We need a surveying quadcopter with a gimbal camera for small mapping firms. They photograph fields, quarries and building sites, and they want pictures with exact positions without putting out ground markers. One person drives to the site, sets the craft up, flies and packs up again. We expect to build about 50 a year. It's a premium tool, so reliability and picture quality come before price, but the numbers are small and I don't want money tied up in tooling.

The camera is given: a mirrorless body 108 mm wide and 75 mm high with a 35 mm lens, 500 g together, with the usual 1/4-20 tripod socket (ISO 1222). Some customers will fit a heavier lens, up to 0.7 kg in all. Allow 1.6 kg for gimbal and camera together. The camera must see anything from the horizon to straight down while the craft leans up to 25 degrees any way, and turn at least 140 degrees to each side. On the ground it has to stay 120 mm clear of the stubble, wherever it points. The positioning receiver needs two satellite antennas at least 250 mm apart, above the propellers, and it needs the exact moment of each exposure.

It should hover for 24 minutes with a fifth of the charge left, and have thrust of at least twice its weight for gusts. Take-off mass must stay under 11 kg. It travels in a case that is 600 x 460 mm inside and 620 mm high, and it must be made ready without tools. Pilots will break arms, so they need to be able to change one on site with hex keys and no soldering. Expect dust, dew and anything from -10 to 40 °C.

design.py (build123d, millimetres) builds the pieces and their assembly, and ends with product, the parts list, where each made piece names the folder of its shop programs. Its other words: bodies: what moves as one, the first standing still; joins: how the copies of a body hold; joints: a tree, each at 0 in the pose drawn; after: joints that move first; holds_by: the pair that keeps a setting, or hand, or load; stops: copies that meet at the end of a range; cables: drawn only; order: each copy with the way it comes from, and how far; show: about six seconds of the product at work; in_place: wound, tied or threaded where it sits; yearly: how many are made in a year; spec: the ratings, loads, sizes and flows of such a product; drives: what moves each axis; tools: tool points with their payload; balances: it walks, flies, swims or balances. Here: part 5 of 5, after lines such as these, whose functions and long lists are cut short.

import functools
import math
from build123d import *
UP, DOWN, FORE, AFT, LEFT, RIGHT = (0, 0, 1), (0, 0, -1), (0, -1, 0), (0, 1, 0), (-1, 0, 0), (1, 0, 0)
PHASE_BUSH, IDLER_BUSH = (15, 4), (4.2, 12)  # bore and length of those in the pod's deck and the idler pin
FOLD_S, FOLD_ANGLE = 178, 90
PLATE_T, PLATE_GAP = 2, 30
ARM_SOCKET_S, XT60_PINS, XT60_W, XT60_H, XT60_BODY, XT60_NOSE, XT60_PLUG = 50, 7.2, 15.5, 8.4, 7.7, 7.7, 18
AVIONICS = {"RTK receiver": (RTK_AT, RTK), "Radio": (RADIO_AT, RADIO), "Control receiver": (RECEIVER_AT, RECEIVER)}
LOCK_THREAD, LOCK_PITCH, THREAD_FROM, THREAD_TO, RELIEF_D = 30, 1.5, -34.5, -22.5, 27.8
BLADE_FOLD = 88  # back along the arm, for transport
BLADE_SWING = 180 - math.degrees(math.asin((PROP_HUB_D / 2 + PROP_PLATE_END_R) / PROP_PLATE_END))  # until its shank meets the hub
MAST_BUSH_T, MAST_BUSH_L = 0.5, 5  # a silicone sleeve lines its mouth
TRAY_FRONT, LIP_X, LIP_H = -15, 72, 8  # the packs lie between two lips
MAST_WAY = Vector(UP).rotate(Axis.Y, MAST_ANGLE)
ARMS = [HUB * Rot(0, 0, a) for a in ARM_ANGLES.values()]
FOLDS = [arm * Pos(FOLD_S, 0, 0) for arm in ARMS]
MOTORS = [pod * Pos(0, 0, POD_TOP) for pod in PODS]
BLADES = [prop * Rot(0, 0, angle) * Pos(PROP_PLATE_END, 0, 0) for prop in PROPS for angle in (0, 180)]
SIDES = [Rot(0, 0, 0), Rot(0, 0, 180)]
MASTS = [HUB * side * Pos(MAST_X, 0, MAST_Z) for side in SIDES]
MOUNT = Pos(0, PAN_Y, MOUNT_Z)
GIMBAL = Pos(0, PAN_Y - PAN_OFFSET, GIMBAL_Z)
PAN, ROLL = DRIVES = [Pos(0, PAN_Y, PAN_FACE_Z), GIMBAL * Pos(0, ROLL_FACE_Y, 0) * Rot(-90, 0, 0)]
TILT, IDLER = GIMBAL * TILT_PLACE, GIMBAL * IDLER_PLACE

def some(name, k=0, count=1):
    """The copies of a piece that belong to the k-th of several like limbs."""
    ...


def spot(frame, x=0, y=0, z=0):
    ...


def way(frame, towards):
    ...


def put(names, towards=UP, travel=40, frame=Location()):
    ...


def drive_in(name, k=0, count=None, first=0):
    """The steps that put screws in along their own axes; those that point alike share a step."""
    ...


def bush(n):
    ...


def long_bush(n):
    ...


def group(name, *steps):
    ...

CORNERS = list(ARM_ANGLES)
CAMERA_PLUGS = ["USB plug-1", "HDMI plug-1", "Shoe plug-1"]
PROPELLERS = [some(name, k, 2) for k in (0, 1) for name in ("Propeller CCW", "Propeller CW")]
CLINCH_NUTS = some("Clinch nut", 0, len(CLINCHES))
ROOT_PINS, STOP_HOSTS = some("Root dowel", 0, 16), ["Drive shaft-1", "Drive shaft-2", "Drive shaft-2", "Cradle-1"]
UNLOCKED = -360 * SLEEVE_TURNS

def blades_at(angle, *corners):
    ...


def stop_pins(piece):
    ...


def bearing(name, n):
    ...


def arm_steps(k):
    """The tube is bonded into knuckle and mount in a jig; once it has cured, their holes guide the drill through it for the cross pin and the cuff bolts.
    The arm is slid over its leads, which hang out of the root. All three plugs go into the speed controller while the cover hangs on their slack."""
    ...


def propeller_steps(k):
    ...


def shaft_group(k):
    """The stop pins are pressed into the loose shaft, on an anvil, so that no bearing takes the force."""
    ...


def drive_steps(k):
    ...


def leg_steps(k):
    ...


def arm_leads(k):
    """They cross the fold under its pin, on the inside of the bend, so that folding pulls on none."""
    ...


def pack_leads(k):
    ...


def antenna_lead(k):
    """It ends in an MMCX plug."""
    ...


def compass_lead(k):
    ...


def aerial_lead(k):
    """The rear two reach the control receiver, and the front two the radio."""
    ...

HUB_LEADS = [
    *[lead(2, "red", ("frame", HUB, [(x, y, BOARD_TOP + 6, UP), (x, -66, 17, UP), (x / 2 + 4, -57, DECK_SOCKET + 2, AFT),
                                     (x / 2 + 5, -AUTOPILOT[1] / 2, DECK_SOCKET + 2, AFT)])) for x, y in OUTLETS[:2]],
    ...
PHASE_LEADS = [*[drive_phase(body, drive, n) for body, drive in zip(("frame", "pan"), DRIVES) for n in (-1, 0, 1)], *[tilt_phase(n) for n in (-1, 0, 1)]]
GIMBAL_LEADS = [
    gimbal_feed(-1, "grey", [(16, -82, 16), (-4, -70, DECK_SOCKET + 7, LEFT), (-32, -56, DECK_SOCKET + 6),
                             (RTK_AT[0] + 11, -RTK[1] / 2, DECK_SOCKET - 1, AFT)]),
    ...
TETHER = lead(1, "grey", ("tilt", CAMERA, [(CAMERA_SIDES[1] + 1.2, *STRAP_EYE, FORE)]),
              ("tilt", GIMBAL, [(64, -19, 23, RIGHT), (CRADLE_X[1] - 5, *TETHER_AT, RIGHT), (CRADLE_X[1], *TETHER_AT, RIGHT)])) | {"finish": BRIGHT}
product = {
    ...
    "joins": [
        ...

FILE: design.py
        *[join for n in (1, 2) for join in (
            [f"Leg strut-{n}", f"Leg socket-{n}", "clamp"], [f"Skid-{n}", f"Skid tee-{n}", "glue"], [f"Leg strut-{n}", f"Skid tee-{n}", "glue"],
            [f"Mast-{n}", f"Mast foot-{n}", "glue"], [f"Antenna seat-{n}", f"Mast-{n}", "glue"], [f"Antenna-{n}", f"Antenna seat-{n}", "glue"],
            [f"Battery plug-{n}", f"Battery socket-{n}", "press"], [f"Thermistor plug-{n}", f"Battery-{n}", "press"],  # plugged in by hand
            [f"Battery socket-{n}", f"Battery-{n}", "glue"],  # the pack comes with its terminal bar bonded on
            [f"Mast bush-{n}", f"Mast foot-{n}", "press"], [f"Compass-{n}", f"Antenna seat-{n}", "glue"], [f"Lip pad-{n}", "Battery tray-1", "glue"],
            [f"Grip pad-{n}", "Battery tray-1", "glue"], [f"Cable tie-{n}", "Belly pan-1", "tie"],
            [f"Drive stator-{n}", f"Drive housing-{n}", "glue"], [f"Drive rotor-{n}", f"Rotor hub-{n}", "glue"],
            [f"Encoder magnet-{n}", f"Drive shaft-{n}", "glue"],
            # Each strap runs under the tray and round both packs, and is closed by hook and loop
            *[[f"Battery strap-{n}", c, "tie"] for c in ("Battery-1", "Battery-2")])],
        ["Tilt stator-1", "Tilt housing-1", "glue"], ["Tilt rotor-1", "Tilt shaft-1", "glue"],
        ["Tilt magnet-1", "Tilt shaft-1", "glue"], ["Tilt board-1", "Tilt cover-1", "glue"], ["Inertial sensor-1", "Cradle-1", "glue"],
        ["Tilt bearing outer-1", "Tilt housing-1", "press"], ["Tilt bearing inner-1", "Tilt shaft-1", "glue"], ["Tilt bearing inner-2", "Idler pin-1", "press"],
        ["Camera pad-1", "Cradle-1", "glue"], ["Loom plug-1", "Pan arm-1", "glue"], ["Loom plug-2", "Yoke bar-1", "glue"],
        ["Idler bush-1", "Idler pin-1", "press"], ["Slip ring-1", "Damped plate-1", "glue"],
        ["Stem sleeve-1", "Slip ring rotor-1", "press"], ["Stem sleeve-1", "Drive shaft-1", "press"],
        *[[c, "Camera-1", "press"] for c in CAMERA_PLUGS]],  # plugged in by hand
    "joints": [
        *[joint for k, name in enumerate(CORNERS) for joint in (
            {"name": f"{name} lock", "type": "screw", "on": "frame", "moves": f"{name} sleeve", "at": spot(FOLDS[k]),
             "axis": way(FOLDS[k], RIGHT), "pitch": LOCK_PITCH, "range": [UNLOCKED, 0],
             "holds_by": [f"O-ring-{k + 1}", f"Lock sleeve-{k + 1}"]},
            {"name": f"{name} fold", "type": "hinge", "on": "frame", "moves": f"{name} arm",
             "at": spot(FOLDS[k]), "axis": way(FOLDS[k], AFT), "range": [0, FOLD_ANGLE],
             "after": {f"{name} lock": UNLOCKED, **blades_at(BLADE_FOLD, name)}, "holds_by": [f"Lock sleeve-{k + 1}", f"Knuckle-{k + 1}"]},
            {"name": f"{name} rotor", "type": "hinge", "on": f"{name} arm", "moves": f"{name} rotor", "at": spot(MOTORS[k]), "axis": UP},
            *[{"name": f"{name} blade {i + 1}", "type": "hinge", "on": f"{name} rotor", "moves": f"{name} blade {i + 1}", "at": spot(BLADES[2 * k + i]),
               "axis": UP, "range": [-BLADE_SWING, BLADE_SWING], "holds_by": [some("Blade washer", 2 * k + i, 2)[1], PROPELLERS[k][i]]} for i in (0, 1)])],
        # The controller's ranges; the stop pins meet their grooves' ends a few degrees further.
        {"name": "pan", "type": "hinge", "on": "frame", "moves": "pan", "at": spot(PAN), "axis": UP, "range": [-160, 160]},
        {"name": "roll", "type": "hinge", "on": "pan", "moves": "roll", "at": spot(ROLL), "axis": AFT, "range": [-40, 40]},
        {"name": "tilt", "type": "hinge", "on": "roll", "moves": "tilt", "at": spot(GIMBAL), "axis": RIGHT, "range": [-30, 120]}],
    "stops": [{"joint": f"{name} fold", "at": angle, "between": [f"Knuckle-{k + 1}", f"Arm root-{k + 1}"]}
              for k, name in enumerate(CORNERS) for angle in (0, FOLD_ANGLE)] + [
        {"joint": f"{name} blade {i + 1}", "at": s * BLADE_SWING, "between": [PROPELLERS[k][i], f"Propeller hub-{k + 1}"]}
        for k, name in enumerate(CORNERS) for i in (0, 1) for s in (1, -1)],
    "drives": [
        # At full throttle these propellers turn at 4,700 rpm, lift 100 N and take the motor's peak torque at 37 A; hover is at 2,300 rpm.
        *[{"joint": f"{name} rotor", "by": [f"Motor windings-{k + 1}", f"Motor bell-{k + 1}"], "rated": 1.5, "peak": 2.9, "speed": 4700 * 6}
          for k, name in enumerate(CORNERS)],
        *[{"joint": name, "by": [f"Drive stator-{n}", f"Drive rotor-{n}"], "rated": 0.25, "peak": 0.7, "speed": 100} for n, name in ((1, "pan"), (2, "roll"))],
        {"joint": "tilt", "by": ["Tilt stator-1", "Tilt rotor-1"], "rated": 0.07, "peak": 0.22, "speed": 100}],
    "tools": [{"on": "Cradle-1", "at": spot(GIMBAL), "payload_kg": 0.7}, {"on": "Gimbal mount-1", "at": spot(MOUNT), "payload_kg": 1.6}],
    # Rails, all from the power board:
    #   44.4 V, 18 A in hover: the two packs in series through 10 AWG leads; the XT90 plugs are the isolator. Only a short opens the packs' fuses, and nothing else opens this rail in flight:
    #     the autopilot reads the whole voltage, the packs' midpoint and each pack's thermistor, and warns and lands.
    #     Each speed controller takes up to 40 A through an XT60 plug, two 12 AWG leads and bullets of opposite gender,
    #     and drives its motor through an MT60 plug and three 14 AWG leads.
    #     The controllers report their currents, and the autopilot holds the sum to 90 A, which lifts three times the craft's weight.
    #   44.4 V 3 A, behind a fuse that breaks 1,500 A, as each regulator is:
    #     the gimbal controller, in one lead with the autopilot's CAN; it also has Ethernet to the radio, and a lead to the RTK receiver.
    #     From it a ten-core loom (supply, CAN, Ethernet, exposure) runs through the slip ring, where the supply has two ways a pole,
    #     and each hollow shaft to the camera interface. In-line plugs part it between the axes; it lies free between them, and roll twists it
    #     by 230 degrees a metre. A spur feeds each servo board, which reads its own angle and drives its motor through three plugged phase leads.
    # The interface feeds the inertial sensor, feeds and fires the camera by USB,
    # and passes the hot shoe's pulse to the RTK receiver's event input.
    #   5 V 3 A twice, from two fused regulators: the autopilot, and through it the RTK receiver, the control receiver, the antennas and the compasses.
    #     The compasses on the masts back the two-antenna heading; the autopilot's own, which lies over the flight current, is switched off.
    #   12 V 3 A, from a third, fused on both sides: the radio, whose 5 V output feeds the pilot's camera.
    # The radio and the control receiver have two aerials each.
    # The grey lead of each arm is its CAN bus from the autopilot; each light hangs on its speed controller's 5 V output.
    # The arming switch, the radio's motor cut and a lost CAN signal each stop all four motors. There are no brakes.
    # Signal leads end in plugs at the avionics and the speed controllers, and dabs of silicone hold them on the gimbal's links; neither is drawn
    "cables": [*[c for k in range(4) for c in arm_leads(k)], *[c for k in range(2) for c in (*pack_leads(k), antenna_lead(k), compass_lead(k))],
               *[aerial_lead(k) for k in range(4)], *HUB_LEADS, *GIMBAL_LEADS, *PHASE_LEADS, TETHER],
    "order": [
        put("Lower plate-1"), put(CLINCH_NUTS[:2], UP, 5), put(CLINCH_NUTS[2:6], DOWN, 5), put(some("Board standoff", 0, 4), UP, 10),
        put(some("Cage hanger", 0, 4), DOWN), *drive_in("Hanger screw"),
        *[group(f"mast foot {k + 1}", put(some("Mast foot", k)), put(some("Mast bush", k), LEFT, MAST_BUSH_L + 2, SIDES[k])) for k in (0, 1)],
        group("wall", put("Hub wall-1"), put(some("Shell insert", 0, 4), UP, 8),
              put(some("Shell insert", 0, 12)[4:], DOWN, 8), put(some("Nose insert", 0, 2), FORE, 10),
              put("Pilot camera-1", AFT, 12), *drive_in("Eye screw"), put("Arming switch-1", AFT, 25), put("Switch nut-1", FORE, 25),
              *[put(f"@mast foot {k + 1}", RIGHT, 10, SIDES[k]) for k in (0, 1)], *drive_in("Mast foot screw")),
        put("@wall", UP, 60),
        *[step for k, arm in enumerate(ARMS) for step in (
            group(f"root {k + 1}", put(some("Arm root", k)), put(ROOT_PINS[2 * k:][:2], DOWN, 10), put(ROOT_PINS[2 * k + 8:][:2], UP, 10)),
            {"put": [f"@root {k + 1}"], "path": [[0, 0, PLATE_T + 0.2], way(arm, (-69, 0, 0)), [0, 0, 70]]})],
        group("board", put("Power board-1"), put(some("Arm socket", 0, 4), UP, 10)),
        put("@board", UP, 70), *drive_in("Board screw"),
        *[{"put": some("Arm plug", k), "path": [way(arm, (XT60_NOSE + 1, 0, 0)), [0, 0, 60]]} for k, arm in enumerate(ARMS)],
        put(some("Plate spacer", 0, 4) + some("Leg block", 0, 2), UP, 60), *drive_in("Lower spacer screw"),
        put(some("Leg socket", 0, 2), DOWN, 200), *drive_in("Outer socket screw"),
        group("deck", put("Upper plate-1"), put(CLINCH_NUTS[6:], DOWN, 5)),
        # The roots float on their dowels until both plates are on, and only then are screwed
        put("@deck", UP, 50), *drive_in("Upper root screw"), *drive_in("Lower root screw"), *drive_in("Upper spacer screw"), *drive_in("Inner socket screw"),
        *[put(some(name, k), RIGHT, 55, arm) for k, arm in enumerate(ARMS) for name in ("Port seal", "O-ring", "Lock sleeve")],
        put("Autopilot pad-1"), put("Autopilot-1"), put([f"{name}-1" for name in AVIONICS]), *drive_in("Avionics screw"),
        group("belly", put("Belly pan-1"), put(some("Link aerial", 0, 4), UP, 15)),
        put("@belly", DOWN, 170), *drive_in("Shell screw"), {"put": some("Cable tie", 0, 2), "in_place": "tied"},
        *[step for k in range(4) for step in arm_steps(k)],
        *[step for k in range(2) for step in leg_steps(k)],
        *[step for k in range(2) for step in (
            put(some("Mast", k), MAST_WAY, 25, MASTS[k]), *drive_in("Mast screw", k, 1),
            put(some("Antenna seat", k), MAST_WAY, 25, MASTS[k]), put(some("Compass", k), UP, 5), put(some("Antenna", k), UP, 10))],
        *[shaft_group(k) for k in range(2)],
        group("pan lid", put("Damped plate-1"), bush(1), put("Servo board-1", DOWN, 10), *drive_in("Servo board screw", 0, 2),
              put(["Slip ring-1", "Slip ring rotor-1"], UP, 20), put("Stem sleeve-1", DOWN, 6),
              put("Gimbal controller-1", DOWN, 15), *drive_in("Upper damper screw", 0, 2, 4)),
        group("pan drive", *drive_steps(0), put("@pan lid", UP, 15), *drive_in("Lid screw", 0, 4)),
        group("gimbal head", put("Gimbal mount-1"), put(some("Damper", 0, 4), UP, 15), *drive_in("Lower damper screw"),
              put("@pan drive", UP, 120), *drive_in("Upper damper screw", 0, 4)),
        put("@gimbal head", FORE, 110), *drive_in("Nose screw"), *drive_in("Mount bolt"),
        group("roll drive", *drive_steps(1)),
        group("pan link", put("Pan arm-1"), put("Roll lid-1", FORE, 10), *drive_in("Roll lid screw"), bush(2),
              put("Servo board-2", FORE, 10), *drive_in("Servo board screw", 1, 2),
              put("@roll drive", FORE, 15), *drive_in("Lid screw", 1, 4), put("Pan hub-1", UP, 10), long_bush(1), long_bush(3), put("Loom plug-1", RIGHT, 10)),
        put("@pan link", DOWN, 20), *drive_in("Pan arm screw"), put("Yoke bar-1", FORE, 10), *drive_in("Roll flange screw"), put("Loom plug-2", FORE, 10),
        group("tilt lid", put("Tilt cover-1"), put("Tilt board-1", DOWN, 5, TILT)),
        group("idler", put("Idler arm-1"), put(some("Yoke dowel", 1, 2), AFT, 10), put("Wave washer-1", LEFT, 10)),
        group("cradle", put("Cradle-1"), put(stop_pins("Cradle-1"), RIGHT, 10), put(["Camera pad-1", "Inertial sensor-1"], UP, 10)),
        group("tilt unit", put("Tilt housing-1"), long_bush(2), put(some("Yoke dowel", 0, 2), AFT, 10),
              put(bearing("Tilt bearing", 1), DOWN, 12, TILT),
              put("Tilt shaft-1", DOWN, 28, TILT), put("Tilt rotor-1", UP, 18, TILT), put("Tilt magnet-1", UP, 10, TILT),
              put("Tilt stator-1", UP, 20, TILT), put("@tilt lid", UP, 10, TILT), *drive_in("Tilt cover screw"),
              put("@cradle", RIGHT, 10), *drive_in("Tilt flange screw"), put("Idler pin-1", LEFT, 15), *drive_in("Idler screw"),
              put(bearing("Tilt bearing", 2), RIGHT, 10), put("Idler bush-1", RIGHT, IDLER_BUSH[1] + 2),
              put("Camera interface-1", UP, 25), *drive_in("Interface screw"), put("@idler", RIGHT, 12)),
        put("@tilt unit", FORE, 60), *drive_in("Yoke screw"), put(["Camera-1", "Camera lens-1", "Lens glass-1"], FORE, 70), put("Camera screw-1", DOWN, 12),
        put(CAMERA_PLUGS[:2], RIGHT, 8), put("Shoe plug-1", UP, 5),
        put("Battery tray-1", DOWN, 25), *drive_in("Tray screw"), put(some("Grip pad", 0, 2) + some("Lip pad", 0, 2), UP, 10),
        *[{"put": [f"Battery-{n}", f"Battery socket-{n}"], "path": [[0, 0, LIP_H], [0, 170, 0]]} for n in (1, 2)],
        {"put": some("Battery strap", 0, 2), "in_place": "wound"},
        put("Canopy seal-1", UP, 40), put("Canopy-1", UP, 40), *drive_in("Canopy screw"),
        *[step for k in range(4) for step in propeller_steps(k)],
        put(some("Thermistor plug", 0, 2), UP, 10),
        *[{"put": some("Battery plug", k), "path": [way(side, (10, 0, 0)), [0, 30, 0], way(side, (150, 0, 0))]} for k, side in enumerate(SIDES)]],
    "show": [
        {"move": {**{f"{name} lock": UNLOCKED for name in CORNERS}, **blades_at(BLADE_FOLD, *CORNERS)}, "seconds": 0.5},
        *[{"move": {f"{name} fold": angle for name in CORNERS}, "seconds": 0.8} for angle in (FOLD_ANGLE, 0)],
        {"move": {**{f"{name} lock": 0 for name in CORNERS}, **blades_at(0, *CORNERS)}, "seconds": 0.5},
        {"light": True, "seconds": 0.2},
        *[{"move": {**{f"{name} rotor": (1, -1)[k % 2] * 1080 * step for k, name in enumerate(CORNERS)}, **aim}, "seconds": 1, "steady": True}
          for step, aim in enumerate(({"pan": 80, "tilt": 45}, {"pan": 0, "roll": 25, "tilt": 90},
                                      {"pan": -80, "roll": -25, "tilt": -20}, {"pan": 0, "roll": 0, "tilt": 0}), 1)]],
    "spec": {
        "grams": 9100,
        "volts": 44.4, "watts": 900, "run_hours": 0.4, "mates": [["Camera-1", "1/4-20"]],
        # each motor's full thrust in cold, dense air, which the craft's own mass answers in flight
        "loads": [{"on": f"Motor mount-{k + 1}", "newtons": 106, "way": UP, "at": spot(MOTORS[k])} for k in range(4)]}}
